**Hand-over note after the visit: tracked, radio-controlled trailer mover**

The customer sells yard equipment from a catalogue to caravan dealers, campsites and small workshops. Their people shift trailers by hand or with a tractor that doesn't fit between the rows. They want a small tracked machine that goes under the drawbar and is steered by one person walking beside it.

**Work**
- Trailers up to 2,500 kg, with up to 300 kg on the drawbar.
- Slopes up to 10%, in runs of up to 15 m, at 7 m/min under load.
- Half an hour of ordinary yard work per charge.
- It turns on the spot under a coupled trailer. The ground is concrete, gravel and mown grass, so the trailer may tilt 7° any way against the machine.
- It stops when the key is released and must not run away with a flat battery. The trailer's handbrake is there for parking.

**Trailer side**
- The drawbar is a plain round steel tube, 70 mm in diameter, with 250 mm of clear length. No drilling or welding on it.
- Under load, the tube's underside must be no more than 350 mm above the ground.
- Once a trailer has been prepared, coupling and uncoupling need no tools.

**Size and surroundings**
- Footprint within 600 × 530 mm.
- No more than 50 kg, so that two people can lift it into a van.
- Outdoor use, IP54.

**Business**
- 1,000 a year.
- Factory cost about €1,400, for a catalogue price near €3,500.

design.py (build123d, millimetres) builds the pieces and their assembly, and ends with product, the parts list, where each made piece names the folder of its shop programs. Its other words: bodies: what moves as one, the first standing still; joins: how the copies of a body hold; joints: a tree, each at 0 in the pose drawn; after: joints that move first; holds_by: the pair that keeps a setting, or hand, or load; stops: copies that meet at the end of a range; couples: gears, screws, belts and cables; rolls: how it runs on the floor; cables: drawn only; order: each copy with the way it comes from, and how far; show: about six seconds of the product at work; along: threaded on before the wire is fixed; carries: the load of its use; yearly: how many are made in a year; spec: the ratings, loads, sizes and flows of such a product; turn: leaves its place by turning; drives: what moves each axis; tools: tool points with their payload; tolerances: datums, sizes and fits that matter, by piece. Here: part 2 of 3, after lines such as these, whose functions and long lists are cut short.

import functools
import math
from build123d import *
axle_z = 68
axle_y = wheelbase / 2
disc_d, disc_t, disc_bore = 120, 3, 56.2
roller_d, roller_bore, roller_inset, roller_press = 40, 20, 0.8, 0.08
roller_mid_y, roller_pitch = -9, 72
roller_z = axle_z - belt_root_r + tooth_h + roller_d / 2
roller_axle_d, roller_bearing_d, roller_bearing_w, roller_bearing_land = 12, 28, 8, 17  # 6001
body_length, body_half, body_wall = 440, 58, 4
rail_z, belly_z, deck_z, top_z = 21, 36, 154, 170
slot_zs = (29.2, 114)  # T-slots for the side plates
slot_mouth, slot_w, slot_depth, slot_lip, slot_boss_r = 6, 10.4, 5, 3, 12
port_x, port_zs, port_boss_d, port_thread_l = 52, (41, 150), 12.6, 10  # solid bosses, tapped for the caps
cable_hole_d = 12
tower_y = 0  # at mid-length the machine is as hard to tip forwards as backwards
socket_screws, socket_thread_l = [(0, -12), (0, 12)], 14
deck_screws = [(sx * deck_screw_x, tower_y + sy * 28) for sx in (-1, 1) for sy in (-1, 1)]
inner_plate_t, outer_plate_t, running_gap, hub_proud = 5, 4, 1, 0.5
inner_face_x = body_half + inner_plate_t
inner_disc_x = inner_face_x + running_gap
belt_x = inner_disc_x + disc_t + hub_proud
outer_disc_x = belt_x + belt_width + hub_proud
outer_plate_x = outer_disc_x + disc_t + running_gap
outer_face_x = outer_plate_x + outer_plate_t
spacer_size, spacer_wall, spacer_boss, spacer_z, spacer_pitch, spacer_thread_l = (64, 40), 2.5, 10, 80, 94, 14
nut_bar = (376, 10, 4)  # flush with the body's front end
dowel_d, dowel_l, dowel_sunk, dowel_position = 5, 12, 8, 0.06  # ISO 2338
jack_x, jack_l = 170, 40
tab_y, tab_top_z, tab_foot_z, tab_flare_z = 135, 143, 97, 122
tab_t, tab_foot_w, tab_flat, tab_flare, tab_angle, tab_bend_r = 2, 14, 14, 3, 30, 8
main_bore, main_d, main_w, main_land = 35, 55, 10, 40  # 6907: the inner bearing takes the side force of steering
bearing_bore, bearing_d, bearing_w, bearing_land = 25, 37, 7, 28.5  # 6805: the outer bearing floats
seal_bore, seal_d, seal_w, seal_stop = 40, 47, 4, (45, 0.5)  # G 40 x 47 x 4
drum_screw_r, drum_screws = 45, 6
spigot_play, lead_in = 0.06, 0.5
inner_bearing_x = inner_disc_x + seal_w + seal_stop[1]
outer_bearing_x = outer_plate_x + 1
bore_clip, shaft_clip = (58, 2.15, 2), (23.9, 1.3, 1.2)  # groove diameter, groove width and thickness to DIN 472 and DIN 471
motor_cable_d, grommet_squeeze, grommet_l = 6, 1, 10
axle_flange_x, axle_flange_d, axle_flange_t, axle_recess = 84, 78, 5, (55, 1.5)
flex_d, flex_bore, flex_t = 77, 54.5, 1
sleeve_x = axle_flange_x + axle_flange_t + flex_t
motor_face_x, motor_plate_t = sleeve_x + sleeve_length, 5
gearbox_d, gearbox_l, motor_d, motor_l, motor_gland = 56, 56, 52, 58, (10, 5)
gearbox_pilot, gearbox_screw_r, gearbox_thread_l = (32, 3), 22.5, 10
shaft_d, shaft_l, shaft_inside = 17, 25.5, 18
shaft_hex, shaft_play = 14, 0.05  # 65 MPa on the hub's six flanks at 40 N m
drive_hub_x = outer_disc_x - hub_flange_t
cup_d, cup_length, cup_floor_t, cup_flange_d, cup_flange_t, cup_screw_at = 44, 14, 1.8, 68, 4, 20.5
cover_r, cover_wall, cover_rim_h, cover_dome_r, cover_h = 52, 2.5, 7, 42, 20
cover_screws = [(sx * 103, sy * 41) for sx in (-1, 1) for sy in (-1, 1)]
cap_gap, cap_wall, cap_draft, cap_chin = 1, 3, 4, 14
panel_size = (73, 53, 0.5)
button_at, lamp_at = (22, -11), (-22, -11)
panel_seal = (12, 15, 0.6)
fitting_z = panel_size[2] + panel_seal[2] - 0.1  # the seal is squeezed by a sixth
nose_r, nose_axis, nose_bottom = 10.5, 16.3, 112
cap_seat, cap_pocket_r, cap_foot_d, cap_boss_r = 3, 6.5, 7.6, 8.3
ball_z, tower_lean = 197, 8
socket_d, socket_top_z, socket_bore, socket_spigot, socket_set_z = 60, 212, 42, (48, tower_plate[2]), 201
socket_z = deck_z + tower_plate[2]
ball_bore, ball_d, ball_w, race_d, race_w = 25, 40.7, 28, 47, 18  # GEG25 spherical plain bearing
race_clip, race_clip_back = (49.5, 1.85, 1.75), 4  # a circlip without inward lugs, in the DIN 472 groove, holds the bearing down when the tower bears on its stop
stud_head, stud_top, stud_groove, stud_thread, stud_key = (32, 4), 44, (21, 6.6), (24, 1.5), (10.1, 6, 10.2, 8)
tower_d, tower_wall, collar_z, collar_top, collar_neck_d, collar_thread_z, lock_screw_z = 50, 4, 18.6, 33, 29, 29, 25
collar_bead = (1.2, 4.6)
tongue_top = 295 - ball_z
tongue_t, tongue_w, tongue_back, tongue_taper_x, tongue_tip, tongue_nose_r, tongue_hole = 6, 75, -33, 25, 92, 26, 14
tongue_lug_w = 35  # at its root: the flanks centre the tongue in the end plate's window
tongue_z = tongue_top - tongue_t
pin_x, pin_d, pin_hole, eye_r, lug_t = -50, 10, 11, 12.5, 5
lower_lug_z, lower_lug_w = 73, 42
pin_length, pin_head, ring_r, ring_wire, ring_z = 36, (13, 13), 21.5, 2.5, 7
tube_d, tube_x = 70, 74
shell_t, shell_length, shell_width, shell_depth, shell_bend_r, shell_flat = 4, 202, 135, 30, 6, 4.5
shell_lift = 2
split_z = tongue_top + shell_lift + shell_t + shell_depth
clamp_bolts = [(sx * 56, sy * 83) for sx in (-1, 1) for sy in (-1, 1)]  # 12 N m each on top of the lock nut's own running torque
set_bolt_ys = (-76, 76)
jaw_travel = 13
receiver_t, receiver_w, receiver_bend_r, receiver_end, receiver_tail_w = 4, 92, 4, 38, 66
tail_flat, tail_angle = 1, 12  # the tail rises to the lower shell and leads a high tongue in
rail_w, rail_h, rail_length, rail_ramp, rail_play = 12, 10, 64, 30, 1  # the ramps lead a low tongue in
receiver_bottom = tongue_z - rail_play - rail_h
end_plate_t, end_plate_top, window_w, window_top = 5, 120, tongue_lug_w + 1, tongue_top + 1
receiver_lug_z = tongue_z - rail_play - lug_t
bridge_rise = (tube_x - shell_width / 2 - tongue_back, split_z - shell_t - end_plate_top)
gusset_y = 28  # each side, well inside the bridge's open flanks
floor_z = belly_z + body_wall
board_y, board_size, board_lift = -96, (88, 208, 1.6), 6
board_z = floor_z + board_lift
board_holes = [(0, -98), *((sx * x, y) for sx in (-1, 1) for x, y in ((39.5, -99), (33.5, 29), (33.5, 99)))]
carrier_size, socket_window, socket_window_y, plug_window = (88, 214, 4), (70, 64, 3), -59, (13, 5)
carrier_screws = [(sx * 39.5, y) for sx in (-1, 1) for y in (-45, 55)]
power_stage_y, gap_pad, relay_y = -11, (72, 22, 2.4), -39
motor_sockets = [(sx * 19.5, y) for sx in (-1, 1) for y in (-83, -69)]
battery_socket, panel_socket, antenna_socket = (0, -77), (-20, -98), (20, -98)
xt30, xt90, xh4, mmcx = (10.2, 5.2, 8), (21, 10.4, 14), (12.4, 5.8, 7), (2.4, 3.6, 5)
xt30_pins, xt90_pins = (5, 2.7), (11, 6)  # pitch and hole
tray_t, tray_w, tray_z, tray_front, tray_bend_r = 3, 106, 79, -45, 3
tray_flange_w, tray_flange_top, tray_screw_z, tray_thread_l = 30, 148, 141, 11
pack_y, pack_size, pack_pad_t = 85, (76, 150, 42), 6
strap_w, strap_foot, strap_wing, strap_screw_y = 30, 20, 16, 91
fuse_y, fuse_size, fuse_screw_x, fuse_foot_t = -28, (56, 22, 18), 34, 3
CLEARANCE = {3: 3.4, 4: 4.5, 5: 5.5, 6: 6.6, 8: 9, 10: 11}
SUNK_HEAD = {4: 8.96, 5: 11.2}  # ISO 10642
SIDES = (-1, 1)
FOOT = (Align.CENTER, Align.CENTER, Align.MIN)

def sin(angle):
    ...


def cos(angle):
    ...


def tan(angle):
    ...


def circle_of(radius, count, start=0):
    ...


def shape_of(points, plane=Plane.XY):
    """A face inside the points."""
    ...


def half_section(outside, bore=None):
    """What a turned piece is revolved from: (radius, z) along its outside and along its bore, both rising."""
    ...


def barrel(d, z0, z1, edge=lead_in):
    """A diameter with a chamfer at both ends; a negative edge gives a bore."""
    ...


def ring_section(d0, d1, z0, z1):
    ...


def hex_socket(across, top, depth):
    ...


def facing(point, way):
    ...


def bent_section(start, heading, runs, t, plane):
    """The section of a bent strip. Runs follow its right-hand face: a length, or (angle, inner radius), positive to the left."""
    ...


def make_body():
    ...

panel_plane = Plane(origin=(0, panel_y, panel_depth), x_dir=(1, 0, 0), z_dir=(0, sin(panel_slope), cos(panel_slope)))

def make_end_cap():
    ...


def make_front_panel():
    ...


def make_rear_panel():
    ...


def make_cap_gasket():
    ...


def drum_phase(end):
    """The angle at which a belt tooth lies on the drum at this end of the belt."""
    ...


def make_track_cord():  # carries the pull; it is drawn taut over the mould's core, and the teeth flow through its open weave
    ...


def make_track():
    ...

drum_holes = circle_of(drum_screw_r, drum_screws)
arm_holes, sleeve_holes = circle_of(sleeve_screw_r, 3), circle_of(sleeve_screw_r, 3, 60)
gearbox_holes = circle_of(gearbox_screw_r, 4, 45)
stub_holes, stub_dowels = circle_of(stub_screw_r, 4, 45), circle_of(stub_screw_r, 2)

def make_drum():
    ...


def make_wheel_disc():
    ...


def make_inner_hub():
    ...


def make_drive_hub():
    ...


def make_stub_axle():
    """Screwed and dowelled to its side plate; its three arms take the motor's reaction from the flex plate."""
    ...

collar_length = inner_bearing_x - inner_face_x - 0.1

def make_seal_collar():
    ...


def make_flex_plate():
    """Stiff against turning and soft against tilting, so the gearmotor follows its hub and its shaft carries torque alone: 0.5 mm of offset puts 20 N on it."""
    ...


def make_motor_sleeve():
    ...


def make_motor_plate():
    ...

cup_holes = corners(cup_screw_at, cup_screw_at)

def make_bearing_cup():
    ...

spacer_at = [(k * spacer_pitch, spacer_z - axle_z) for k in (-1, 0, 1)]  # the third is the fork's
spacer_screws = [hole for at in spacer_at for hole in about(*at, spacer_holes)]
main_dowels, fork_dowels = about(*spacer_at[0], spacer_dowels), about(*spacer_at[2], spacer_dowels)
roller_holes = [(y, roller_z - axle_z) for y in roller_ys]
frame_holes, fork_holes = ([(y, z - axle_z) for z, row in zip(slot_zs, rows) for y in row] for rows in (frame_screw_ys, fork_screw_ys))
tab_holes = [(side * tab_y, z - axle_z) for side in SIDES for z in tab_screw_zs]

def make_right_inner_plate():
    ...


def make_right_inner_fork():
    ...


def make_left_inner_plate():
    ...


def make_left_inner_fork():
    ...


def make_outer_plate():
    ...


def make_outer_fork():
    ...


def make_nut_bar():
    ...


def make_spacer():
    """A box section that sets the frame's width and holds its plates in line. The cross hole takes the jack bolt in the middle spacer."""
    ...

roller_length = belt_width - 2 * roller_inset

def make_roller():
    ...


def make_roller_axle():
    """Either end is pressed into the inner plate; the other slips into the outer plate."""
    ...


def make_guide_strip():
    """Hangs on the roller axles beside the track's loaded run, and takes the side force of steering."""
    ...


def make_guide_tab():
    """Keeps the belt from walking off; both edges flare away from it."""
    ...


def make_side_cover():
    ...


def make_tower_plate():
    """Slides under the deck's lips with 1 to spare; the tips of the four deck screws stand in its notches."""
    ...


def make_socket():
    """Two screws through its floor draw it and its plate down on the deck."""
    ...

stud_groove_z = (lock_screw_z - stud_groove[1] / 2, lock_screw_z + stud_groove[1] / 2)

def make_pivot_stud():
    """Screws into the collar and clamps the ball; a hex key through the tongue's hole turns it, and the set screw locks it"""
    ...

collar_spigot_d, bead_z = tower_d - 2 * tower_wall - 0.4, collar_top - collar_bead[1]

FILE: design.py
collar_outside = [(collar_neck_d / 2, ball_w / 2), (collar_neck_d / 2, collar_z), *barrel(tower_d, collar_z, bead_z)[:2], *barrel(tower_d + 2 * collar_bead[0], bead_z, collar_top, collar_bead[0]),
                  (collar_spigot_d / 2, collar_top), *barrel(collar_spigot_d, 0, stud_top)[2:]]
collar_inside = [*barrel(ball_bore, ball_w / 2, stud_top, -lead_in)[:2], (ball_bore / 2, collar_thread_z), (stud_thread[0] / 2, collar_thread_z + lead_in), (stud_thread[0] / 2, stud_top)]


def make_tower_collar():
    """Stands on the bearing's ball; its rim meets the socket at full tilt."""
    with BuildPart() as collar:
        revolve(half_section(collar_outside, collar_inside), Axis.Z)
        with Locations(facing((0, -tower_d / 2, lock_screw_z), (0, -1, 0))):
            Hole(3, tower_d / 2)
    return collar.part


def make_tower_sleeve():
    with BuildPart() as sleeve:
        with BuildSketch():
            Circle(tower_d / 2)
            Circle(tower_d / 2 - tower_wall, mode=Mode.SUBTRACT)
        extrude(amount=tongue_z - collar_top)
    return sleeve.part


def eye(root_x, root_w=2 * eye_r):
    """The lug that the ring pin passes through; its flanks run from the root onto its round end."""
    reach = root_x - pin_x
    flank = math.degrees(math.atan2(root_w / 2, reach) - math.asin(eye_r / math.hypot(root_w / 2, reach)))
    corner, touch = (root_x, root_w / 2), (pin_x - eye_r * sin(flank), eye_r * cos(flank))
    with BuildSketch() as lug:
        with BuildLine():
            Polyline((root_x, 0), corner, touch)
            RadiusArc(touch, (pin_x - eye_r, 0), -eye_r)
            mirror(about=Plane.XZ)
        make_face()
        with Locations((pin_x, 0)):
            Circle(pin_hole / 2, mode=Mode.SUBTRACT)
    return lug.sketch


def at_x(sketch, x, y):
    return [v for v in sketch.vertices() if abs(v.X - x) < 0.01 and abs(abs(v.Y) - y) < 0.01]


def make_tongue():
    flank = 17
    nose = (tongue_tip - tongue_nose_r + tongue_nose_r * sin(flank), tongue_nose_r * cos(flank))
    with BuildPart() as tongue:
        with BuildSketch() as outline:
            with BuildLine():
                Polyline((tongue_back, 0), (tongue_back, tongue_w / 2), (tongue_taper_x - 15, tongue_w / 2))
                TangentArc((tongue_taper_x - 15, tongue_w / 2), nose, tangent=(1, 0))
                RadiusArc(nose, (tongue_tip, 0), tongue_nose_r)
                mirror(about=Plane.XZ)
            make_face()
            add(eye(tongue_back, tongue_lug_w))
            fillet(at_x(outline, tongue_back, tongue_w / 2), 1.5)
            Circle(tongue_hole / 2, mode=Mode.SUBTRACT)
        extrude(amount=tongue_t, dir=(0, 0, 1))
    return tongue.part


def make_lower_lug():
    with BuildPart() as lug:
        with BuildSketch() as outline:
            add(shape_of([(-tower_d / 3, lower_lug_w / 2), (tongue_back + 4, lower_lug_w / 2), (tongue_back - 5, eye_r), (tongue_back - 5, -eye_r), (tongue_back + 4, -lower_lug_w / 2), (-tower_d / 3, -lower_lug_w / 2)]))
            add(eye(tongue_back))
            fillet(at_x(outline, tongue_back - 5, eye_r) + at_x(outline, tongue_back + 4, lower_lug_w / 2), 5)
            Circle(tower_d / 2, mode=Mode.SUBTRACT)
        extrude(amount=lug_t)
    return lug.part


# ================================================================ clamp
receiver_leg = tongue_top - receiver_bend_r - receiver_bottom
receiver_flat = receiver_w - 2 * (receiver_bend_r + receiver_t)
receiver_corner_r = 8
shell_r = tube_d / 2 + shell_t
tail_to_tube = Vector(tube_x - receiver_end - tail_flat, shell_lift + shell_r - receiver_t - receiver_bend_r).rotate(Axis.Z, -tail_angle)  # from the centre of the tail's bend
tail_runs = [tail_flat, (tail_angle, receiver_bend_r), tail_to_tube.X - math.sqrt(shell_r**2 - (tail_to_tube.Y + receiver_bend_r) ** 2)]


def make_receiver():
    """A channel, open below, that rests on the tongue; z = 0 is the underside of its web."""
    bend = (-90, receiver_bend_r)
    with BuildPart() as receiver:
        section = bent_section((receiver_t - receiver_w / 2, receiver_bottom - tongue_top), 90, [receiver_leg, bend, receiver_flat, bend, receiver_leg], receiver_t, Plane.YZ.offset(tongue_back))
        extrude(section, receiver_end - tongue_back, dir=(1, 0, 0))
        fillet(receiver.edges().filter_by(Axis.Y).group_by(Axis.Z)[0].group_by(Axis.X)[-1], receiver_corner_r)
        extrude(bent_section((receiver_end, 0), 0, tail_runs, receiver_t, Plane.XZ), receiver_tail_w / 2, both=True)
    return receiver.part


rail_top_l = rail_length - rail_h / tan(rail_ramp)


def make_receiver_rail():  # y is its height
    with BuildPart() as rail:
        extrude(shape_of([(0, 0), (rail_length, 0), (rail_top_l, rail_h), (0, rail_h)]), rail_w / 2, both=True)
    return rail.part


def make_end_plate():
    """The tongue's shoulders stop on it, and the tongue's lug comes through its window."""
    with BuildPart() as plate:
        with BuildSketch() as outline:
            Rectangle(receiver_w, end_plate_top - receiver_bottom, align=(Align.CENTER, Align.MIN))
            Rectangle(window_w, window_top - receiver_bottom, align=(Align.CENTER, Align.MIN), mode=Mode.SUBTRACT)
            fillet(outline.vertices(), 1.5)
        extrude(amount=end_plate_t)
    return plate.part


def make_receiver_lug():
    with BuildPart() as lug:
        with BuildSketch():
            with Locations((tongue_back, 0)):
                Rectangle(end_plate_t, window_w, align=(Align.MAX, Align.CENTER))
            add(eye(tongue_back - end_plate_t, window_w))
        extrude(amount=lug_t, dir=(0, 0, 1))
    return lug.part


bridge_length, bridge_slope = math.hypot(*bridge_rise), math.degrees(math.atan2(*bridge_rise[::-1]))


def make_bridge():
    with BuildPart() as bridge:
        Box(bridge_length, receiver_w, receiver_t, align=(Align.MIN, Align.CENTER, Align.MIN))
    return bridge.part


shell_swing = tube_d / 2 + shell_bend_r + shell_t
shell_angle = math.degrees(math.acos((shell_swing - shell_depth) / math.hypot(shell_swing, shell_flat)) - math.atan2(shell_flat, shell_swing))
shell_flange = shell_width / 2 - shell_swing * sin(shell_angle) - shell_flat * cos(shell_angle)
shell_runs = [shell_flange, (shell_angle, shell_bend_r), shell_flat, (-2 * shell_angle, tube_d / 2), shell_flat, (shell_angle, shell_bend_r), shell_flange]


def make_gusset():
    """A pair ties web, end plate and lower shell into a box that the pull can't twist; y is its height"""
    web, flange, flange_x = tongue_top + receiver_t, split_z - shell_t, tube_x - shell_width / 2
    knee = Vector(flange_x + shell_flange + shell_bend_r * sin(shell_angle), flange - shell_bend_r * (1 - cos(shell_angle)))
    heel = knee + Vector(shell_flat, 0).rotate(Axis.Z, -shell_angle)
    bridge_end = (flange_x + receiver_t * sin(bridge_slope), flange - receiver_t * cos(bridge_slope))
    with BuildPart() as gusset:
        extrude(shape_of([(tongue_back, web), (receiver_end, web), (heel.X, heel.Y), (knee.X, knee.Y), (flange_x + shell_flange, flange), (bridge_end[0] + receiver_t, flange), bridge_end,
                          (tongue_back, end_plate_top - receiver_t / cos(bridge_slope))]), receiver_t)
    return gusset.part


def make_upper_shell():
    with BuildPart() as shell:
        extrude(bent_section((-shell_width / 2, 0), 0, shell_runs, shell_t, Plane.XZ), shell_length / 2, both=True)
        with Locations(*clamp_bolts):
            Hole(CLEARANCE[10] / 2, shell_t)
    return shell.part


def make_lower_shell():
    with BuildPart() as shell:
        add(make_upper_shell())
        with Locations(*[(0, y, shell_depth) for y in set_bolt_ys]):
            Hole(CLEARANCE[8] / 2, 2 * shell_t)
    return shell.part


# ================================================================ electrics
def make_controller_board():
    with BuildPart() as board:
        Box(*board_size, align=FOOT)
        with Locations(*board_holes):
            Hole(1.6)
        with Locations(*[(x + side * xt30_pins[0] / 2, y) for x, y in motor_sockets for side in SIDES]):
            Hole(xt30_pins[1] / 2)
        with Locations(*[(battery_socket[0], battery_socket[1] + side * xt90_pins[0] / 2) for side in SIDES]):
            Hole(xt90_pins[1] / 2)
    return board.part


standoff_d = 4.2


def make_board_carrier():
    """Its windows keep it away from the live pins of sockets and relays."""
    with BuildPart() as carrier:
        with BuildSketch():
            RectangleRounded(*carrier_size[:2], 3)
            with Locations((0, socket_window_y)):
                RectangleRounded(*socket_window, mode=Mode.SUBTRACT)
            with Locations(panel_socket, antenna_socket):
                SlotOverall(*plug_window, mode=Mode.SUBTRACT)
        extrude(amount=carrier_size[2])
        for holes, d in ((board_holes, standoff_d), (carrier_screws, 4)):
            with Locations(*holes):
                Hole(d / 2)
    return carrier.part


tray_rear = body_length / 2
tray_holes = [(0, pack_y + side * strap_screw_y) for side in SIDES] + [(side * fuse_screw_x, fuse_y) for side in SIDES]
tray_deck_end = tray_rear - 2 * tray_bend_r
tray_lip = [tray_bend_r, (90, tray_bend_r), tray_flange_top - tray_z - tray_t - tray_bend_r]


def make_battery_tray():
    """Slides between the body's ribs until its flange meets the spine's end."""
    with BuildPart() as tray:
        with BuildSketch():
            with Locations((0, (tray_front + tray_deck_end) / 2)):
                RectangleRounded(tray_w, tray_deck_end - tray_front, 3)
        extrude(amount=tray_t)
        extrude(bent_section((tray_deck_end, 0), 0, tray_lip, tray_t, Plane.YZ), tray_flange_w / 2, both=True)
        with Locations(*tray_holes):
            Hole(1.5)
        with Locations(facing((0, tray_rear, tray_screw_z - tray_z), (0, 1, 0))):
            Hole(CLEARANCE[5] / 2, tray_t)
    return tray.part


pack_z = tray_z + tray_t + pack_pad_t * 2 / 3  # the pad is squeezed by a third
strap_leg = pack_z + pack_size[2] - tray_z - tray_t - 2 * tray_bend_r - tray_t
strap_top = pack_size[1] - 2 * tray_bend_r + 1
strap_runs = [strap_foot - tray_bend_r, (90, tray_bend_r), strap_leg, (-90, tray_bend_r), strap_top, (-90, tray_bend_r), strap_leg, (90, tray_bend_r), strap_foot - tray_bend_r]
strap_half = strap_top / 2 + tray_bend_r + tray_t + strap_foot
wing_runs = [pack_size[0] / 2 + 0.5 - tray_bend_r, (-90, tray_bend_r), strap_wing]


def make_battery_strap():
    """Presses the pack into its pad; legs and wings shut it in."""
    with BuildPart() as strap:
        extrude(bent_section((-strap_half, 0), 0, strap_runs, tray_t, Plane.XZ), strap_w / 2, both=True)
        extrude(bent_section((0, strap_leg + 2 * tray_bend_r + tray_t), 0, wing_runs, tray_t, Plane.YZ), strap_w / 2, both=True)
        mirror(about=Plane.XZ)
        with Locations(*[(side * strap_screw_y, 0) for side in SIDES]):
            Hole(CLEARANCE[3] / 2, tray_t)
    return strap.part


def make_battery_pad():
    with BuildPart() as pad:
        with BuildSketch():
            RectangleRounded(*pack_size[:2], 3)
        extrude(amount=pack_pad_t)
    return pad.part


# ================================================================ bought parts
def shank(d, length):
    tip = min(0.12 * d, 0.6)
    return [(d / 2 - tip, -length), (d / 2, tip - length)]


def make_socket_screw(kind, d, length):
    """ISO 4762 cap, ISO 7380 button, ISO 10642 countersunk and ISO 4026 set screws."""
    key = {3: 2, 4: 2.5, 5: 3, 6: 4, 8: 5}[d]
    if kind == "cap":
        across, key = {4: (3.5, 3), 5: (4.25, 4), 8: (6.5, 6)}[d]
        head = [(d / 2, 0), (across, 0), (across, 0.9 * d), (across - 0.1 * d, d)]
    elif kind == "button":
        across = {3: 5.7, 4: 7.6, 5: 9.5, 6: 10.5, 8: 14}[d] / 2
        head = [(d / 2, 0), (across, 0), (across, 0.08 * d), (0.9 * across, 0.25 * d), (0.7 * across, 0.44 * d), (0.45 * across, 0.55 * d)]
    elif kind == "sunk":
        head = [(d / 2, (d - SUNK_HEAD[d]) / 2), (SUNK_HEAD[d] / 2, 0)]
    else:
        head, key = [(d / 2, 0)], d / 2
    with BuildPart() as screw:
        revolve(half_section(shank(d, length) + head), Axis.Z)
        add(hex_socket(key, head[-1][1], 0.4 * d), mode=Mode.SUBTRACT)
    return screw.part


def hexagon(across, height):
    with BuildPart() as prism:
        with BuildSketch():
            RegularPolygon(across / 2, 6, major_radius=False)
        extrude(amount=height)
        revolve(half_section([(across / 2, 0), (0.6 * across, 0.06 * across), (0.6 * across, height - 0.06 * across), (across / 2, height)]), Axis.Z, mode=Mode.INTERSECT)
    return prism.part


def make_hex_bolt(d, length, across, head):
    with BuildPart() as bolt:
        revolve(half_section(shank(d, length) + [(d / 2, 0)]), Axis.Z)
        add(hexagon(across, head))
    return bolt.part


def make_nut(d, across, height, collar=0):
    with BuildPart() as nut:
        add(hexagon(across, height))
        if collar:
            revolve(half_section([(0.47 * across, height), (0.4 * across, height + collar)]), Axis.Z)
        Hole(d / 2)
    return nut.part


def make_ring(bore, d, height, bore_edge=0, edge=0):
    """Washers, bearing rings, seals and standoffs."""
    wall = lambda d, edge: barrel(d, 0, height, edge) if edge else [(d / 2, 0), (d / 2, height)]
    with BuildPart() as ring:
        revolve(half_section(wall(d, edge), wall(bore, -bore_edge)), Axis.Z)
    return ring.part


def make_bearing_rings(bore, d, width, land):
    return make_ring(bore, land, width, bore_edge=0.3), make_ring(land + 0.5, d, width, edge=0.3)


def make_circlip(groove_d, t, back, lug=0, eye_d=0):
    """The back and the lugs stand outward from a shaft's groove, or with negative sizes inward from a bore's."""
    gap = 20
    with BuildPart() as clip:
        revolve(ring_section(*sorted((groove_d, groove_d + 2 * back)), 0, t), Axis.Z, 360 - gap)
        if lug:
            sweep = math.degrees(2 * abs(lug) / (groove_d + lug))
            for start in (0, -gap - sweep):
                revolve(Rot(Z=start) * ring_section(*sorted((groove_d, groove_d + 2 * lug)), 0, t), Axis.Z, sweep)
                with Locations(*circle_of((groove_d + lug) / 2, 1, start + sweep / 2)):
                    Hole(eye_d / 2)
    return clip.part


def make_dowel():
    with BuildPart() as dowel:
        revolve(half_section(barrel(dowel_d, 0, dowel_l)), Axis.Z)
    return dowel.part


def make_gearmotor():
    """z = 0 is the gearbox's mounting face."""
    rear, (gland_d, gland_l), (pilot_d, pilot_l) = -gearbox_l - motor_l, motor_gland, gearbox_pilot
    with BuildPart() as case:
        revolve(half_section([(gland_d / 2, rear - gland_l), (gland_d / 2, rear), *barrel(motor_d, rear, 0, 2)[:2], (motor_d / 2, -gearbox_l), *barrel(gearbox_d, -gearbox_l, 0, 1),
                              (pilot_d / 2, 0), *barrel(pilot_d, 0, pilot_l)[2:]]), Axis.Z)
        Hole(shaft_d / 2 + 0.03, shaft_inside)
        with Locations(*gearbox_holes):
            Hole(2.5, gearbox_thread_l)
    return case.part


def make_gearmotor_shaft():
    hex_z = motor_plate_t
    with BuildPart() as shaft:
        revolve(half_section(barrel(shaft_d - 0.02, 0.05 - shaft_inside, hex_z)), Axis.Z)
        with Locations((0, 0, hex_z - 1)):
            add(hexagon(shaft_hex, shaft_l - hex_z + 1))
    return shaft.part


def make_ball_race():
    with BuildPart() as race:
        revolve(half_section(barrel(race_d, -race_w / 2, race_w / 2)), Axis.Z)
        Sphere(ball_d / 2 + 0.04, mode=Mode.SUBTRACT)
    return race.part


def make_ball():
    with BuildPart() as ball:
        Sphere(ball_d / 2)
        Box(race_d, race_d, ball_w, mode=Mode.INTERSECT)
        Hole(ball_bore / 2)
    return ball.part


ring_place = Pos(Z=ring_z) * Rot(Y=9) * Pos(Z=-ring_r) * Rot(Y=90)


def make_pin_ring(play=0):
    with BuildPart() as ring:
        Torus(ring_r, ring_wire / 2 + play)
    return ring.part


def make_ring_pin():
    with BuildPart() as pin:
        revolve(half_section([*barrel(pin_d, -pin_length, 0, 1)[:2], (pin_d / 2, 0), *barrel(pin_head[0] + 2, 0, pin_head[1], 0.8)]), Axis.Z)
        Box(pin_head[0] + 2, pin_head[0], 3 * pin_length, mode=Mode.INTERSECT)
        add(ring_place * make_pin_ring(0.03), mode=Mode.SUBTRACT)
    return pin.part


panel_body_l = 17


def make_power_button():
    with BuildPart() as button:
        revolve(half_section([(5, -panel_body_l), (5, -10), (6, -10), (6, 0), (7.5, 0), (7.5, 0.5), (6.2, 1.6), (4.2, 2.2), (4, 1.9), (3.6, 2.4), (1.5, 2.7)]), Axis.Z)
    return button.part


def make_charge_socket():
    with BuildPart() as socket:
        revolve(half_section([(5, -panel_body_l), (5, -10), (6, -10), (6, 0), (8, 0), (8, 2), (6, 2), (6, 4.5), (5, 5.5)]), Axis.Z)
        with Locations((0, -9, 0)):
            Box(4, 8, 2, align=FOOT)
    return socket.part


def make_lamp():
    with BuildPart() as lamp:
        revolve(half_section([(1.9, 0), (1.9, 1), (1.5, 1), (1.5, 3.7), (1.3, 4.5), (0.8, 5), (0.2, 5.2)]), Axis.Z)
        Box(3, 0.5, 4, align=(Align.CENTER, Align.CENTER, Align.MAX))
    return lamp.part


antenna_d, antenna_l, antenna_y = 6, 18, 131


def make_antenna():
    with BuildPart() as antenna:
        revolve(half_section(barrel(antenna_d, 0, antenna_l, 1)), Axis.Z)
    return antenna.part


charge_port = Plane(origin=(-27, pack_size[1] / 2, pack_size[2] / 2), x_dir=(1, 0, 0), z_dir=(0, 1, 0)).location


def make_battery_pack():
    with BuildPart() as pack:
        Box(*pack_size, align=FOOT)
        fillet(pack.edges().filter_by(Axis.Y), 9)
        fillet([edge for end in pack.faces().filter_by(Axis.Y) for edge in end.edges()], tray_bend_r)
        extrude(charge_port * keyed(xt30, 0.7), xt30[2] * 0.7, dir=(0, -1, 0), mode=Mode.SUBTRACT)
    return pack.part


def make_thermal_pad():
    with BuildPart() as pad:
        Box(*gap_pad, align=FOOT)
    return pad.part


def make_fuse_holder():
    with BuildPart() as holder:
        Box(*fuse_size, align=FOOT)
        with BuildSketch():
            SlotCenterToCenter(2 * fuse_screw_x, 11)
            with Locations(*[(side * fuse_screw_x, 0) for side in SIDES]):
                Circle(CLEARANCE[3] / 2, mode=Mode.SUBTRACT)
        extrude(amount=fuse_foot_t)
    return holder.part


def keyed(size, inset):
    """A connector's outline: two cut corners let it mate one way only."""
    x, y, cut = size[0] / 2 - inset, size[1] / 2 - inset, size[1] / 4
    return shape_of([(-x, -y), (x - cut, -y), (x, cut - y), (x, y - cut), (x - cut, y), (-x, y)])


def make_keyed_socket(size):
    with BuildPart() as socket:
        extrude(keyed(size, 0), size[2])
        extrude(Pos(Z=size[2]) * keyed(size, 0.7), -size[2] * 0.7, mode=Mode.SUBTRACT)
    return socket.part


def make_keyed_plug(size):
    with BuildPart() as plug:
        extrude(keyed(size, 0), size[2])
        extrude(keyed(size, 0.68), -size[2] * 0.6)
    return plug.part


def make_antenna_plug():
    with BuildPart() as plug:
        revolve(half_section([(mmcx[0] / 2 + 0.01, -3), (mmcx[0] / 2 + 0.01, 0), (mmcx[1] / 2, 0), (mmcx[1] / 2, mmcx[2])]), Axis.Z)
    return plug.part


# ================================================================ places
def outward(side, x, y=0, z=axle_z):
    """On one side, x from the centre plane: local z points outward and local y up."""
    return Plane(origin=(side * x, y, z), x_dir=(0, side, 0), z_dir=(side, 0, 0)).location


def inward(side, x, y=0, z=axle_z):
    return outward(side, x, y, z) * Rot(Y=180)


def side_plate(side, x, t, z=axle_z):
    """A flat piece on either side, with its local x to the rear."""
    return outward(1, x if side > 0 else -x - t, 0, z)


UNITS = [(side, end) for side in SIDES for end in SIDES]
UNIT_NAMES = ["left front", "left rear", "right front", "right rear"]


def fixed(x):
    return [outward(side, x, end * axle_y) for side, end in UNITS]


def turning(x):
    return [outward(side, x, end * axle_y) * Rot(Z=drum_phase(side * end)) for side, end in UNITS]


def at_each(places, points, turn=Location()):
    return [place * Pos(*point) * turn for place in places for point in points]


def on_frames(x, points, place=outward):
    return [place(side, x, y, axle_z + z) for side in SIDES for y, z in points]


over = Rot(X=180)
cap_places = [Plane(origin=(0, end * (body_length / 2 + cap_gap), 0), x_dir=(-end, 0, 0), z_dir=(0, end, 0)).location for end in SIDES]
front_panel, rear_panel = (place * panel_plane.location for place in cap_places)
ball_place = Pos(0, tower_y, ball_z)
tower = ball_place * Rot(Y=tower_lean)
jaw = tower * Pos(tube_x, 0, split_z)
shell_bottom = -shell_depth - shell_t
board_place = Pos(0, board_y, board_z)
board_top = board_place * Pos(Z=board_size[2])
motor_socket_places = [board_top * Pos(x, y) * Rot(Z=0 if x > 0 else 180) for x, y in motor_sockets]
pack_place = Pos(0, pack_y, pack_z)
nut_h = {"M6": 3, "M8": 6.8, "weld M8": 6.5, "M10": 6.3, "panel": 2}
lock_collar, jack_head = 2.2, 4
hanging = shell_t + jaw_travel  # the clamp bolts' heads, below the split
spacer_places = [Plane(origin=(side * inner_face_x, y, spacer_z), x_dir=(0, 1, 0), z_dir=(side, 0, 0)).location for side in SIDES for y, _ in spacer_at]
jacks = [facing((side * jack_x, spacer_size[0] / 2, spacer_z), (0, 1, 0)) for side in SIDES]  # on the middle spacers' rear faces
jack_out = spacer_pitch - spacer_size[0] - jack_head
roller_x = belt_x + roller_inset
roller_bearings = on_frames(roller_x, roller_holes) + on_frames(roller_x + roller_length - roller_bearing_w, roller_holes)
dowel_out = dowel_l - dowel_sunk

if __name__ == "__main__":
    end_cap, gasket, track, side_cover, guide_tab = make_end_cap(), make_cap_gasket(), make_track(), make_side_cover(), make_guide_tab()
    outer_plate, outer_fork, slot_bar, spacer, dowel = make_outer_plate(), make_outer_fork(), make_nut_bar(), make_spacer(), make_dowel()
    roller, roller_axle, guide_strip, rail, gusset = make_roller(), make_roller_axle(), make_guide_strip(), make_receiver_rail(), make_gusset()
    drum, disc, inner_hub, drive_hub, cup = make_drum(), make_wheel_disc(), make_inner_hub(), make_drive_hub(), make_bearing_cup()
    stub_axle, seal_collar, flex_plate, motor_sleeve, motor_plate = make_stub_axle(), make_seal_collar(), make_flex_plate(), make_motor_sleeve(), make_motor_plate()
    gearmotor, gearmotor_shaft = make_gearmotor(), make_gearmotor_shaft()
    main_rings, end_rings = make_bearing_rings(main_bore, main_d, main_w, 41.6), make_bearing_rings(bearing_bore, bearing_d, bearing_w, 28.8)
    roller_rings = make_bearing_rings(roller_axle_d, roller_bearing_d, roller_bearing_w, 17.1)
    lip_seal = make_ring(seal_bore - 0.4, seal_d + 0.2, seal_w, edge=0.4)
    track_cord = make_track_cord()
    grommet = make_ring(motor_cable_d, cable_hole_d + grommet_squeeze, grommet_l, edge=1)
    hub_clip, journal_clip = make_circlip(bore_clip[0], bore_clip[2], -5, -6.8, 2.5), make_circlip(shaft_clip[0], shaft_clip[2], 3, 4.4, 2)
    sunk_screw = {size: make_socket_screw("sunk", *size) for size in ((4, 16), (5, 12), (5, 16))}
    cap_screw = {size: make_socket_screw("cap", *size) for size in ((4, 12), (5, 12), (8, 20))}
    button = {size: make_socket_screw("button", *size) for size in ((3, 6), (4, 6), (4, 8), (4, 12), (5, 6), (5, 12), (5, 16))}
    set_m8, jack_bolt, jack_nut = make_socket_screw("set", 8, 6), make_hex_bolt(6, jack_l, 10, jack_head), make_nut(6, 10, nut_h["M6"])
    clamp_bolt, clamp_nut = make_hex_bolt(10, 30, 16, 6.4), make_nut(10, 16, nut_h["M10"], lock_collar)
    set_bolt, jam_nut, weld_nut = make_hex_bolt(8, 25, 13, 5.3), make_nut(8, 13, nut_h["M8"]), make_nut(8, 14, nut_h["weld M8"])
    standoff, panel_nut, sealing_washer = make_ring(3, standoff_d, board_lift), make_nut(12, 14, nut_h["panel"]), make_ring(*panel_seal)
    motor_socket, motor_plug = make_keyed_socket(xt30), make_keyed_plug(xt30)

    assembly = Compound(children=[
        Location() * make_body(),  # Body-1
        *[place * end_cap for place in cap_places],  # End cap
        *[place * Pos(Z=-cap_gap) * gasket for place in cap_places],  # Cap gasket
        *[place * cap_screw[4, 12] for place in at_each(cap_places, [(side * port_x, z, cap_seat) for side in SIDES for z in port_zs])],  # Cap screw
        front_panel * make_front_panel(),  # Front panel-1
        rear_panel * make_rear_panel(),  # Rear panel-1
        front_panel * Pos(*button_at, fitting_z) * make_power_button(),  # Power button-1
        rear_panel * Pos(*button_at, fitting_z) * make_charge_socket(),  # Charge socket-1
        *[place * Pos(*button_at, panel_size[2]) * sealing_washer for place in (front_panel, rear_panel)],  # Panel seal
        *[place * Pos(*button_at, -cap_wall) * over * panel_nut for place in (front_panel, rear_panel)],  # Panel nut
        front_panel * Pos(*lamp_at, -cap_wall - 1) * make_lamp(),  # Indicator lamp-1
        cap_places[0] * facing((0, antenna_y, nose_axis + nose_r - cap_wall - antenna_d / 2 - 0.05), (0, 1, 0)) * make_antenna(),  # Antenna-1

        *[side_plate(side, body_half - slot_lip - nut_bar[2], nut_bar[2], z) * slot_bar for side in SIDES for z in slot_zs],  # Nut bar
        side_plate(-1, body_half, inner_plate_t) * make_left_inner_plate(),  # Left inner plate-1
        side_plate(1, body_half, inner_plate_t) * make_right_inner_plate(),  # Right inner plate-1
        side_plate(-1, body_half, inner_plate_t) * make_left_inner_fork(),  # Left inner fork-1
        side_plate(1, body_half, inner_plate_t) * make_right_inner_fork(),  # Right inner fork-1
        *[place * sunk_screw[5, 12] for place in on_frames(inner_face_x, frame_holes)],  # Frame screw
        *[place * cap_screw[5, 12] for place in on_frames(inner_face_x, fork_holes)],  # Fork screw
        *[place * spacer for place in spacer_places],  # Spacer
        *[place * dowel for x in (inner_face_x - dowel_out, outer_plate_x - dowel_sunk) for place in on_frames(x, main_dowels + fork_dowels)],  # Spacer dowel
        *[place * sunk_screw[5, 16] for place in on_frames(body_half, spacer_screws, inward)],  # Inner spacer screw
        *[place * Pos(Z=jack_out) * jack_bolt for place in jacks],  # Jack bolt
        *[place * jack_nut for place in jacks],  # Jack nut
        *[side_plate(side, outer_plate_x, outer_plate_t) * outer_plate for side in SIDES],  # Outer plate
        *[side_plate(side, outer_plate_x, outer_plate_t) * outer_fork for side in SIDES],  # Outer fork
        *[place * button[5, 16] for place in on_frames(outer_face_x, spacer_screws)],  # Outer spacer screw
        *[place * roller_axle for place in on_frames(inner_face_x, roller_holes)],  # Roller axle
        *[place * roller for place in on_frames(roller_x, roller_holes)],  # Roller
        *[place * roller_rings[0] for place in roller_bearings],  # Roller bearing inner ring
        *[place * roller_rings[1] for place in roller_bearings],  # Roller bearing outer ring
        *[way(side, x, roller_mid_y, roller_z) * guide_strip for side in SIDES for way, x in ((outward, inner_face_x), (inward, outer_plate_x))],  # Guide strip
        *[outward(side, belt_x) * track for side in SIDES],  # Track
        *[outward(side, belt_x) * track_cord for side in SIDES],  # Track cord
        *[outward(side, outer_plate_x - tab_t, end * tab_y, tab_foot_z) * guide_tab for side, end in UNITS],  # Guide tab
        *[place * button[4, 6] for place in on_frames(outer_plate_x - tab_t, tab_holes, inward)],  # Tab screw
        *[outward(side, outer_plate_x) * side_cover for side in SIDES],  # Side cover
        *[place * button[4, 6] for place in on_frames(outer_face_x + cover_wall, cover_screws)],  # Cover screw

        *[place * stub_axle for place in fixed(inner_face_x)],  # Stub axle
        *[place * dowel for place in at_each(fixed(inner_face_x - dowel_out), stub_dowels)],  # Axle dowel
        *[place * sunk_screw[5, 16] for place in at_each(fixed(body_half), stub_holes, over)],  # Axle screw
        *[place * grommet for place in fixed(axle_flange_x - grommet_l - 1) + fixed(body_half - grommet_l)],  # Cable grommet
        *[place * seal_collar for place in fixed(inner_bearing_x - collar_length)],  # Seal collar
        *[place * flex_plate for place in fixed(sleeve_x - flex_t)],  # Flex plate
        *[place * button[5, 6] for place in at_each(fixed(sleeve_x), arm_holes)],  # Flex plate screw
        *[place * motor_sleeve for place in fixed(sleeve_x)],  # Motor sleeve
        *[place * button[5, 12] for place in at_each(fixed(sleeve_x - flex_t), sleeve_holes, over)],  # Sleeve screw
        *[place * motor_plate for place in fixed(motor_face_x)],  # Motor plate
        *[place * gearmotor for place in fixed(motor_face_x)],  # Gearmotor
        *[place * gearmotor_shaft for place in turning(motor_face_x)],  # Gearmotor shaft
        *[place * sunk_screw[5, 12] for place in at_each(fixed(motor_face_x + motor_plate_t), gearbox_holes)],  # Gearbox screw
        *[place * sunk_screw[5, 16] for place in at_each(fixed(motor_face_x + motor_plate_t), sleeve_holes)],  # Motor plate screw
        *[place * drum for place in turning(belt_x)],  # Drum
        *[place * inner_hub for place in turning(inner_disc_x)],  # Inner hub
        *[place * drive_hub for place in turning(drive_hub_x)],  # Drive hub
        *[place * disc for place in [*(p * over for p in turning(inner_disc_x + disc_t)), *turning(outer_disc_x)]],  # Wheel disc
        *[place * sunk_screw[4, 16] for place in at_each(turning(inner_disc_x), drum_holes, over) + at_each(turning(outer_disc_x + disc_t), drum_holes)],  # Disc screw
        *[place * main_rings[0] for place in fixed(inner_bearing_x)],  # Main bearing inner ring
        *[place * main_rings[1] for place in fixed(inner_bearing_x)],  # Main bearing outer ring
        *[place * end_rings[0] for place in fixed(outer_bearing_x)],  # End bearing inner ring
        *[place * end_rings[1] for place in fixed(outer_bearing_x)],  # End bearing outer ring
        *[place * lip_seal for place in turning(inner_disc_x)],  # Lip seal
        *[place * hub_clip for place in turning(inner_bearing_x + main_w)],  # Hub circlip
        *[place * journal_clip for place in turning(outer_bearing_x + bearing_w + shaft_clip[1] - shaft_clip[2])],  # Journal circlip
        *[place * cup for place in fixed(outer_plate_x)],  # Bearing cup

        *[place * button[4, 8] for place in at_each(fixed(outer_face_x + cup_flange_t), cup_holes)],  # Cup screw

        Pos(0, board_y, floor_z) * make_board_carrier(),  # Board carrier-1
        *[Pos(x, board_y + y, floor_z) * standoff for x, y in board_holes],  # Standoff
        Pos(0, board_y + power_stage_y, floor_z + carrier_size[2]) * make_thermal_pad(),  # Thermal pad-1
        board_place * make_controller_board(),  # Controller board-1
        *[board_top * Pos(*at) * button[3, 6] for at in board_holes],  # Board screw
        *[Pos(x, board_y + y, belly_z) * over * button[4, 8] for x, y in carrier_screws],  # Carrier screw
        *[place * motor_socket for place in motor_socket_places],  # Motor socket
        *[place * Pos(Z=xt30[2]) * motor_plug for place in motor_socket_places],  # Motor plug
        board_top * Pos(*battery_socket) * Rot(Z=90) * make_keyed_socket(xt90),  # Battery socket-1
        board_top * Pos(*battery_socket, xt90[2]) * Rot(Z=90) * make_keyed_plug(xt90),  # Battery plug-1
        board_top * Pos(*panel_socket) * make_keyed_socket(xh4),  # Panel socket-1
        board_top * Pos(*panel_socket, xh4[2]) * make_keyed_plug(xh4),  # Panel plug-1
        board_top * Pos(*antenna_socket) * make_ring(*mmcx),  # Antenna socket-1
        board_top * Pos(*antenna_socket, mmcx[2]) * make_antenna_plug(),  # Antenna plug-1
        Pos(Z=tray_z) * make_battery_tray(),  # Battery tray-1
        Pos(0, pack_y, tray_z + tray_t) * make_battery_pad(),  # Battery pad-1
        pack_place * make_battery_pack(),  # Battery pack-1
        pack_place * charge_port * motor_plug,  # Charge plug-1
        Pos(0, pack_y, tray_z + tray_t) * Rot(Z=90) * make_battery_strap(),  # Battery strap-1
        *[Pos(x, y, tray_z + 2 * tray_t) * button[3, 6] for x, y in tray_holes[:2]],  # Strap screw
        Pos(0, fuse_y, tray_z + tray_t) * make_fuse_holder(),  # Fuse holder-1
        *[Pos(x, y, tray_z + tray_t + fuse_foot_t) * button[3, 6] for x, y in tray_holes[2:]],  # Fuse holder screw
        facing((0, tray_rear + tray_t, tray_screw_z), (0, 1, 0)) * button[5, 12],  # Tray screw-1

        Pos(0, tower_y, deck_z) * make_tower_plate(),  # Tower plate-1
        Pos(0, tower_y, socket_z) * make_socket(),  # Socket-1
        *[Pos(x, tower_y + y, socket_z) * cap_screw[8, 20] for x, y in socket_screws],  # Socket screw
        *[Pos(x, y, top_z) * button[4, 12] for x, y in deck_screws],  # Deck screw
        ball_place * make_ball_race(),  # Swivel outer ring-1
        ball_place * Pos(Z=race_w / 2) * make_circlip(race_clip[0], race_clip[2], -race_clip_back),  # Swivel circlip-1
        *[facing((x, tower_y + y, socket_set_z), (x, y, 0)) * set_m8 for x, y in circle_of(race_d / 2 + 6, 4, -90)],  # Socket set screw
        tower * make_ball(),  # Swivel inner ring-1
        tower * make_pivot_stud(),  # Pivot stud-1
        tower * make_tower_collar(),  # Tower collar-1
        tower * facing((0, -stud_groove[0] / 2 - 12, lock_screw_z), (0, -1, 0)) * make_socket_screw("set", 6, 12),  # Tower set screw-1
        tower * Pos(Z=collar_top) * make_tower_sleeve(),  # Tower sleeve-1
        tower * Pos(Z=tongue_z) * make_tongue(),  # Tongue-1
        tower * Pos(Z=lower_lug_z) * make_lower_lug(),  # Lower lug-1
        tower * Pos(pin_x, 0, tongue_top) * make_ring_pin(),  # Ring pin-1
        tower * Pos(pin_x, 0, tongue_top) * ring_place * make_pin_ring(),  # Pin ring-1

        tower * Pos(Z=tongue_top) * make_receiver(),  # Receiver-1
        *[tower * Pos(tongue_back, side * (receiver_w / 2 - receiver_t - rail_w / 2), receiver_bottom) * Rot(X=90) * rail for side in SIDES],  # Receiver rail
        tower * outward(1, tongue_back - end_plate_t, 0, receiver_bottom) * make_end_plate(),  # End plate-1
        tower * Pos(Z=receiver_lug_z) * make_receiver_lug(),  # Receiver lug-1
        tower * Pos(tongue_back, 0, end_plate_top) * Rot(Y=-bridge_slope) * Pos(Z=-receiver_t) * make_bridge(),  # Bridge-1
        *[tower * Pos(Y=side * gusset_y + receiver_t / 2) * Rot(X=90) * gusset for side in SIDES],  # Gusset
        jaw * over * make_lower_shell(),  # Lower shell-1
        jaw * make_upper_shell(),  # Upper shell-1
        *[jaw * Pos(x, y, -hanging) * over * clamp_bolt for x, y in clamp_bolts],  # Clamp bolt
        *[jaw * Pos(x, y, shell_t) * clamp_nut for x, y in clamp_bolts],  # Clamp nut
        *[jaw * Pos(0, y, shell_bottom) * over * weld_nut for y in set_bolt_ys],  # Weld nut
        *[jaw * Pos(0, y, shell_bottom - nut_h["weld M8"]) * over * jam_nut for y in set_bolt_ys],  # Jam nut
        *[jaw * Pos(0, y, shell_bottom - 23) * over * set_bolt for y in set_bolt_ys],  # Set bolt
    ])


# ================================================================ the product
def made(name, material, finish, **more):
    return {name: {"folder": name.lower().replace(" ", "_"), "material": material, "finish": finish, **more}}


def bought(names, what, **more):
    return {name: {"bought": what, **more} for name in names.split(", ")}


def thread(male, d, pitch, start, end):
    return {"male": male, "d": d, "pitch": pitch, "from": list(start), "to": list(end)}


def dowelled(holes, d, seat_z, *zs):
    """Dowel holes are reamed in one jig and held to their places; the seat and the first two holes are the datums."""
    (x, y), second = holes[:2]
    return {"general": "ISO 2768-mK", "datums": [[x, y + d / 2 + 1, seat_z], [x, y, zs[0]], [*second, zs[0]]],
            "features": [{"at": [*at, z], "d": d, "position": dowel_position} for z in zs for at in holes]}


def every(name, count, first=1):
    return [f"{name}-{k}" for k in range(first, first + count)]


def share(name, index, count=1):
    """The copies of one unit or side, where each has count of them."""
    return every(name, count, index * count + 1)


def one(name, index):
    return f"{name}-{index + 1}"


def put(copies, way=None, travel=None, **more):
    return {"put": [copies] if isinstance(copies, str) else copies, **({"from": list(way), "travel": travel} if way else {}), **more}


def point(place, x=0, y=0, z=0):
    return [round(v, 3) for v in (place * Pos(x, y, z)).position]


def heading(place, x=0, y=0, z=1):
    return [round(v, 5) for v in (place * Pos(x, y, z)).position - place.position]


UP, DOWN, FRONT, REAR = (0, 0, 1), (0, 0, -1), (0, -1, 0), (0, 1, 0)
tower_up, tower_down, tower_left = heading(tower), heading(tower, z=-1), heading(tower, -1, 0, 0)


def rings(name, k):
    return [one(f"{name} bearing {ring} ring", k) for ring in ("inner", "outer")]


def drum_body(u):
    return [*(one(name, u) for name in ("Drum", "Inner hub", "Drive hub", "Gearmotor shaft", "Lip seal", "Hub circlip", "Journal circlip", "Main bearing outer ring", "End bearing inner ring", "Wheel disc")),
            one("Wheel disc", u + 4), *share("Disc screw", u, drum_screws), *share("Disc screw", u + 4, drum_screws)]


def group(name, *steps):
    return {"group": name, "steps": list(steps)}


def drum_steps(u):
    """One drum with its gearmotor, built on the bench."""
    out, back = (UNITS[u][0], 0, 0), (-UNITS[u][0], 0, 0)
    return [group(f"hub {u + 1}", put(one("Inner hub", u)), put(rings("Main", u), out, 20), put(one("Hub circlip", u), out, 15), put(one("Lip seal", u), back, 10)),
            group(f"axle {u + 1}", put(one("Stub axle", u)), put(share("Axle dowel", u, 2), back, 15), put(one("Cable grommet", u), out, 20), put(one("Flex plate", u), out, 10),
                  put(share("Flex plate screw", u, 3), out, 12)),
            group(f"{UNIT_NAMES[u]} drum", put([one("Gearmotor", u), one("Gearmotor shaft", u)]), put(one("Motor plate", u), out, 35), put(share("Gearbox screw", u, 4), out, 20),
                  put(one("Motor sleeve", u), back, 130), put(share("Motor plate screw", u, 3), out, 25), put(f"@axle {u + 1}", back, 15), put(share("Sleeve screw", u, 3), back, 20),
                  put(f"@hub {u + 1}", back, 35), put(one("Seal collar", u), back, 20), put(one("Drum", u), out, 170),
                  put(one("Wheel disc", u), back, 15), put(share("Disc screw", u, drum_screws), back, 25), put(one("Drive hub", u), out, 25),
                  put(rings("End", u), out, 15), put(one("Journal circlip", u), out, 10))]


def side_steps(k):
    """One track unit: frame and fork are built on the bench, screwed to the body, and closed from outside."""
    out, back, front, rear, hand = (SIDES[k], 0, 0), (-SIDES[k], 0, 0), 2 * k, 2 * k + 1, ("Left", "Right")[k]
    inner_screws, outer_screws, wheels = share("Inner spacer screw", k, 12), share("Outer spacer screw", k, 12), range(4 * k, 4 * k + 4)
    spacers = [group(f"spacer {3 * k + n + 1}", put(one("Spacer", 3 * k + n)), put(share("Spacer dowel", pair, 2), back, 15), put(share("Spacer dowel", pair + 4, 2), out, 15))
               for n, pair in ((0, front), (2, rear))]
    plates = [group(f"{name.lower()} {k + 1}", put(one(name, k)), put(one("Guide tab", u), back, 10), put(share("Tab screw", u, 2), back, 12)) for name, u in (("Outer plate", front), ("Outer fork", rear))]
    return [*drum_steps(front), *drum_steps(rear), *spacers,
            group(f"jack {k + 1}", put(one("Spacer", 3 * k + 1)), put(one("Jack nut", k), REAR, 10), put(one("Jack bolt", k), REAR, 20)),
            group(f"frame {k + 1}", put(f"{hand} inner plate-1"), put(share("Roller axle", k, 4), out, 10), put(f"@spacer {3 * k + 1}", out, 10), put(f"@jack {k + 1}", out, 10),
                  put(inner_screws[:8], back, 25), put(f"@{UNIT_NAMES[front]} drum", out, 170), put(share("Axle screw", front, 4), back, 25)),
            group(f"fork {k + 1}", put(f"{hand} inner fork-1"), put(f"@spacer {3 * k + 3}", out, 10), put(inner_screws[8:], back, 25), put(f"@{UNIT_NAMES[rear]} drum", out, 170),
                  put(share("Axle screw", rear, 4), back, 25)),
            put(f"@frame {k + 1}", out, 40), put(share("Frame screw", k, len(frame_holes)), out, 20),
            put(f"@fork {k + 1}", path=[[0, 6, 0], [SIDES[k] * 180, 0, 0]]), put(share("Fork screw", k, len(fork_holes)), out, 20),
            *[put(one("Cable grommet", 4 + u), path=[[-SIDES[k] * 14, 0, 0], [0, UNITS[u][1] * 40, 0]]) for u in (front, rear)],
            put(one("Guide strip", front), out, 175),
            *[group(f"roller {n + 1}", put(one("Roller", n)), put(rings("Roller", n), back, 15), put(rings("Roller", n + 8), out, 15)) for n in wheels],
            *[put(f"@roller {n + 1}", out, 170) for n in wheels],
            group(f"track {k + 1}", put(one("Track cord", k)), put(one("Track", k), in_place="poured")), put(f"@track {k + 1}", out, 170), put(one("Guide strip", rear), out, 20),
            put(share("Wheel disc", k + 2, 2), out, 20), put(share("Disc screw", k + 2, 2 * drum_screws), out, 25),
            *plates, put(f"@outer plate {k + 1}", out, 25), put(f"@outer fork {k + 1}", out, 25), put(outer_screws, out, 25),
            put(share("Bearing cup", k, 2), out, 20), put(share("Cup screw", k, 8), out, 15), put(one("Side cover", k), out, 25), put(share("Cover screw", k, 4), out, 20)]


def cap_steps(k, film, fitting, more, plugs):
    """The cap's leads are long enough to be plugged while it is held beside the opening."""
    normal = heading((front_panel, rear_panel)[k])
    behind, way = [-v for v in normal], (0, SIDES[k], 0)
    steps = [put(one("End cap", k)), put(film, normal, 15), put(one("Panel seal", k), normal, 10), put(fitting, normal, 25), put(one("Panel nut", k), behind, 20), *[put(name, behind, 30) for name in more], put(one("Cap gasket", k), (0, -SIDES[k], 0), 10)]
    return [group(f"cap {k + 1}", *steps), plugs, put(f"@cap {k + 1}", way, 60), put(share("Cap screw", k, 4), way, 45)]


def cable(d, finish, *points):
    return {"d": d, "finish": finish, "through": [["chassis", list(at), list(way)] for at, way in points]}


def motor_cable(u):
    """From the gearmotor's gland through the hollow axle and the body's wall to its plug."""
    side, end = UNITS[u]
    x, y, z = point(motor_socket_places[u - end], z=2 * xt30[2])
    start = [((side * at, end * axle_y, axle_z), (-side, 0, 0)) for at in (motor_face_x - gearbox_l - motor_l - motor_gland[1], body_half - grommet_l)]
    if end < 0:
        way = [((side * 29, -axle_y, 88), UP), ((side * 24.25, -183.5, 108), (-side * 0.25, 1, 0)), ((x, y, 88), DOWN)]
    else:
        way = [((side * 28, 182, 66), FRONT), ((side * 28, 118, 58), FRONT), ((side * 45, 40, 58), FRONT), ((side * 45, -120, 58), FRONT), ((side * 45, -140, 78), UP),
               ((side * 32.25, -159.5, 99), (-side * 0.55, -0.84, 0)), ((x, y, 76), DOWN)]
    return cable(motor_cable_d, "black rubber", *start, *way, ((x, y, z), DOWN))


def slack_lead(d, finish, start, x, z, plug):
    """From the front cap back over the board, and in a loop forward again to its plug."""
    return cable(d, finish, start, ((x, -200, z), REAR), ((x, -110, z), REAR), ((x, -98, z - 12), DOWN), ((x, -110, z - 24), FRONT), ((x, -180, z - 24), FRONT),
                 ((plug[0], plug[1], z - 42), DOWN), (plug, DOWN))


def panel_lead(place, at, depth):
    return (point(place, *at, -depth), heading(place, z=-1))


pack_mid, fuse_mid = pack_z + pack_size[2] / 2, tray_z + tray_t + fuse_size[2] / 2 + 2
plug_x, plug_y, plug_z = point(board_top, *battery_socket, 2 * xt90[2])
pack_front = pack_y - pack_size[1] / 2
steel, strong, zinc, alloy, black = "mild steel S235", "structural steel S355", "zinc steel", "aluminium 6063-T6", "#1a1a1c plastic"
gearmotor_name = "brushed DC gear motor 56 mm, 14.4 V 120 W, 4300 rpm, 216:1, 40 N m, 14 mm hexagon shaft, with class F winding and suppression capacitors"
swivel_name, ring_pin_name = "spherical plain bearing GEG25ES-2RS 25x47x28", "linch pin with spring clip DIN 11023 10x36"
bearings = {"Main": ("6907-2RS 35x55x10", 26, 47), "End": ("6805-2RS 25x37x7", 8, 14), "Roller": ("6001-2RS 12x28x8", 7, 15)}  # with the grams of inner and outer part
welds = [("Socket-1", "Tower plate-1"), ("Tower sleeve-1", "Tower collar-1"), ("Tongue-1", "Tower sleeve-1"), ("Lower lug-1", "Tower sleeve-1"),
         ("Receiver rail-1", "Receiver-1"), ("Receiver rail-2", "Receiver-1"), ("End plate-1", "Receiver-1"), ("Receiver lug-1", "End plate-1"), ("Bridge-1", "End plate-1"),
         *((copy, other) for copy in every("Gusset", 2) for other in ("Receiver-1", "End plate-1", "Lower shell-1")),
         ("Lower shell-1", "Bridge-1"), ("Lower shell-1", "Receiver-1"), ("Weld nut-1", "Lower shell-1"), ("Weld nut-2", "Lower shell-1")]  # MIG, plated afterwards
rollers = [f"{('left', 'right')[k // 4]} roller {k % 4 + 1}" for k in range(8)]
board_sockets = [*every("Motor socket", 4), "Battery socket-1", "Panel socket-1", "Antenna socket-1"]

product = {
    "name": "Tracked remote-controlled trailer mover robot with 70 mm tube clamp",
    "yearly": 1000,
    "pieces": {
        **made("Body", alloy, "aluminium"), **made("End cap", "ASA", black), **made("Side cover", "ASA", black),
        **made("Front panel", "PC", "#b4b6b8 plastic"), **made("Rear panel", "PC", "#b4b6b8 plastic"), **made("Cap gasket", "foam", "black rubber"),
        **made("Track", "rubber CR", "black rubber"), **made("Guide tab", "stainless spring steel 301", "stainless steel"),
        **made("Left inner plate", strong, zinc), **made("Right inner plate", strong, zinc), **made("Left inner fork", strong, zinc), **made("Right inner fork", strong, zinc),
        **made("Outer plate", steel, zinc), **made("Outer fork", steel, zinc), **made("Nut bar", steel, zinc), **made("Spacer", alloy, "aluminium"),
        **made("Roller", "acetal (POM)", "black plastic"), **made("Roller axle", "stainless steel 303", "stainless steel"), **made("Guide strip", "acetal (POM)", "black plastic"),
        **made("Drum", alloy, "aluminium"), **made("Wheel disc", steel, zinc), **made("Inner hub", "aluminium 6061-T6", "aluminium"), **made("Drive hub", "steel C45", zinc),
        **made("Stub axle", "steel C45", zinc), **made("Flex plate", "stainless spring steel 301", "stainless steel"),
        **made("Seal collar", "stainless steel 303", "stainless steel"), **made("Motor sleeve", alloy, "aluminium"), **made("Motor plate", steel, zinc),
        **made("Bearing cup", "aluminium 6061-T6", "aluminium"),
        **made("Controller board", "FR4", "green plastic"), **made("Board carrier", "aluminium 5052-H32", "aluminium"), **made("Battery tray", "aluminium 5052-H32", "aluminium"),
        **made("Battery strap", "aluminium 5052-H32", "aluminium"), **made("Battery pad", "foam", "black rubber"),
        **made("Tower plate", steel, zinc), **made("Socket", strong, zinc),
        **made("Pivot stud", "steel C45", zinc, threads=[thread(True, *stud_thread, (0, 0, stud_top), (0, 0, stud_groove_z[1]))]),
        **made("Tower collar", strong, zinc, threads=[thread(False, *stud_thread, (0, 0, collar_thread_z), (0, 0, stud_top))]),
        **made("Tower sleeve", strong, zinc), **made("Tongue", strong, zinc), **made("Lower lug", strong, zinc),
        # Receiver and shells are folded from S355MC, the cold-forming sheet of that grade
        **made("Receiver", strong, zinc), **made("Receiver rail", strong, zinc), **made("End plate", strong, zinc), **made("Receiver lug", strong, zinc), **made("Bridge", strong, zinc),
        **made("Gusset", strong, zinc), **made("Lower shell", strong, zinc), **made("Upper shell", strong, zinc),

        **bought("Gearmotor", gearmotor_name, grams=1300, material="steel", finish="dark grey paint", threads=[thread(False, 5, 0.8, (x, y, 0), (x, y, -gearbox_thread_l)) for x, y in gearbox_holes]),
        **bought("Gearmotor shaft", gearmotor_name, grams=60, material="steel", finish="steel"),
        **bought("Track cord", "endless open-weave aramid band 142x1.2, 1160 long, dipped for bonding", grams=190, material="fabric", finish="black rubber"),
        **{f"{name} bearing {ring} ring": {"bought": f"sealed ball bearing {size}", "grams": weight, "material": "bearing steel", "finish": "steel"}
           for name, (size, *grams) in bearings.items() for ring, weight in zip(("inner", "outer"), grams)},
        **bought("Lip seal", "radial shaft seal G 40x47x4 NBR", material="rubber NBR", finish="black rubber"),
        **bought("Cable grommet", "split cable sealing grommet 13x10 for a 6 mm cable, EPDM", material="rubber EPDM", finish="black rubber"),
        **bought("Hub circlip", "circlip DIN 472 55x2", material="spring steel", finish="blackened steel", flexible=True),
        **bought("Journal circlip", "circlip DIN 471 25x1.2", material="spring steel", finish="blackened steel", flexible=True),
        **bought("Swivel circlip", "circlip JV 47x1.75 with inverted lugs, for the DIN 472 groove", material="spring steel", finish="blackened steel", flexible=True),
        **bought("Swivel outer ring, Swivel inner ring", swivel_name, material="bearing steel", finish="blackened steel"),
        **bought("Ring pin", ring_pin_name, material="steel", finish=zinc), **bought("Pin ring", ring_pin_name, material="spring steel", finish=zinc, flexible=True),
        **bought("Battery pack", "lithium-ion battery pack 4S4P 14.8 V 11 Ah 80 A with protection board, thermistor and a fused XT30 charging socket", grams=950, material="PVC", finish="blue plastic"),
        **bought("Fuse holder", "MIDI fuse holder with fuse 70 A 32 V", grams=45, material="PA6", finish="black plastic"),
        **bought("Thermal pad", "thermal gap pad 3 W/mK 72x22x2.4", material="silicone", finish="grey rubber"),
        **bought("Motor socket", "XT30 board socket 30 A", grams=1, material="PA6", finish="yellow plastic"), **bought("Motor plug, Charge plug", "XT30 cable plug 30 A", grams=1, material="PA6", finish="yellow plastic"),
        **bought("Battery socket", "XT90 board socket 90 A", grams=8, material="PA6", finish="yellow plastic"), **bought("Battery plug", "XT90 cable plug 90 A", grams=8, material="PA6", finish="yellow plastic"),
        **bought("Panel socket", "JST XH board socket, 4 pins, 3 A", grams=1, material="PA6", finish="white plastic"), **bought("Panel plug", "JST XH cable plug, 4 pins, 3 A", grams=1, material="PA6", finish="white plastic"),
        **bought("Antenna socket", "MMCX board socket", material="brass", finish="gold"), **bought("Antenna plug", "MMCX cable plug", material="brass", finish="gold"),
        **bought("Power button", "sealed latching push button switch M12 IP67 24 V 2 A", grams=5, material="PA6", finish="#c4c6c8 plastic", threads=[thread(True, 12, 0.75, (0, 0, 0), (0, 0, -10))]),
        **bought("Charge socket", "DC charging socket 5.5x2.1 M12 5 A with sealing cap", grams=6, material="PA6", finish="black plastic", threads=[thread(True, 12, 0.75, (0, 0, 0), (0, 0, -10))]),
        **bought("Panel seal", "flat sealing washer 12x15x0.6 EPDM", material="rubber EPDM", finish="black rubber"),
        **bought("Panel nut", "panel nut M12x0.75", material="brass", finish="nickel", threads=[thread(False, 12, 0.75, (0, 0, 0), (0, 0, nut_h["panel"]))]),
        **bought("Indicator lamp", "LED 3", finish="white plastic"), **bought("Antenna", "helical antenna 433 MHz with coaxial lead", grams=3, material="PVC", finish="black plastic"),
        **bought("Cap screw", "ISO4762 M4x12 with nylon patch", finish=zinc), **bought("Disc screw", "ISO10642 M4x16 with thread lock", finish=zinc),
        **bought("Gearbox screw, Frame screw", "ISO10642 M5x12 with thread lock", finish=zinc), **bought("Motor plate screw, Axle screw, Inner spacer screw", "ISO10642 M5x16 with thread lock", finish=zinc),
        **bought("Board screw, Strap screw, Fuse holder screw", "ISO7380 M3x6 with nylon patch"), **bought("Tab screw", "ISO7380 M4x6 with thread lock", finish=zinc),
        **bought("Cover screw", "ISO7380 M4x6 with nylon patch", finish=zinc), **bought("Cup screw", "ISO7380 M4x8 with nylon patch", finish=zinc),
        **bought("Deck screw", "ISO7380 M4x12 with thread lock", finish=zinc), **bought("Carrier screw", "ISO7380 M4x8 with an O-ring under its head and a nylon patch", finish=zinc),
        **bought("Flex plate screw", "ISO7380 M5x6 with thread lock", finish=zinc), **bought("Sleeve screw, Tray screw", "ISO7380 M5x12 with thread lock", finish=zinc),
        **bought("Outer spacer screw", "ISO7380 M5x16 with nylon patch", finish=zinc), **bought("Fork screw", "ISO4762 M5x12 with nylon patch", finish=zinc),
        **bought("Socket screw", "ISO4762 M8x20 with thread lock", finish=zinc), **bought("Spacer dowel, Axle dowel", "ISO2338 5x12"),
        **bought("Standoff", "STANDOFF M3x6"), **bought("Jack bolt", "ISO4017 M6x40", finish=zinc), **bought("Jack nut", "ISO4035 M6", finish=zinc),
        **bought("Socket set screw", "ISO4026 M8x6 with thread lock", finish="blackened steel"), **bought("Tower set screw", "ISO4026 M6x12 with nylon patch"),
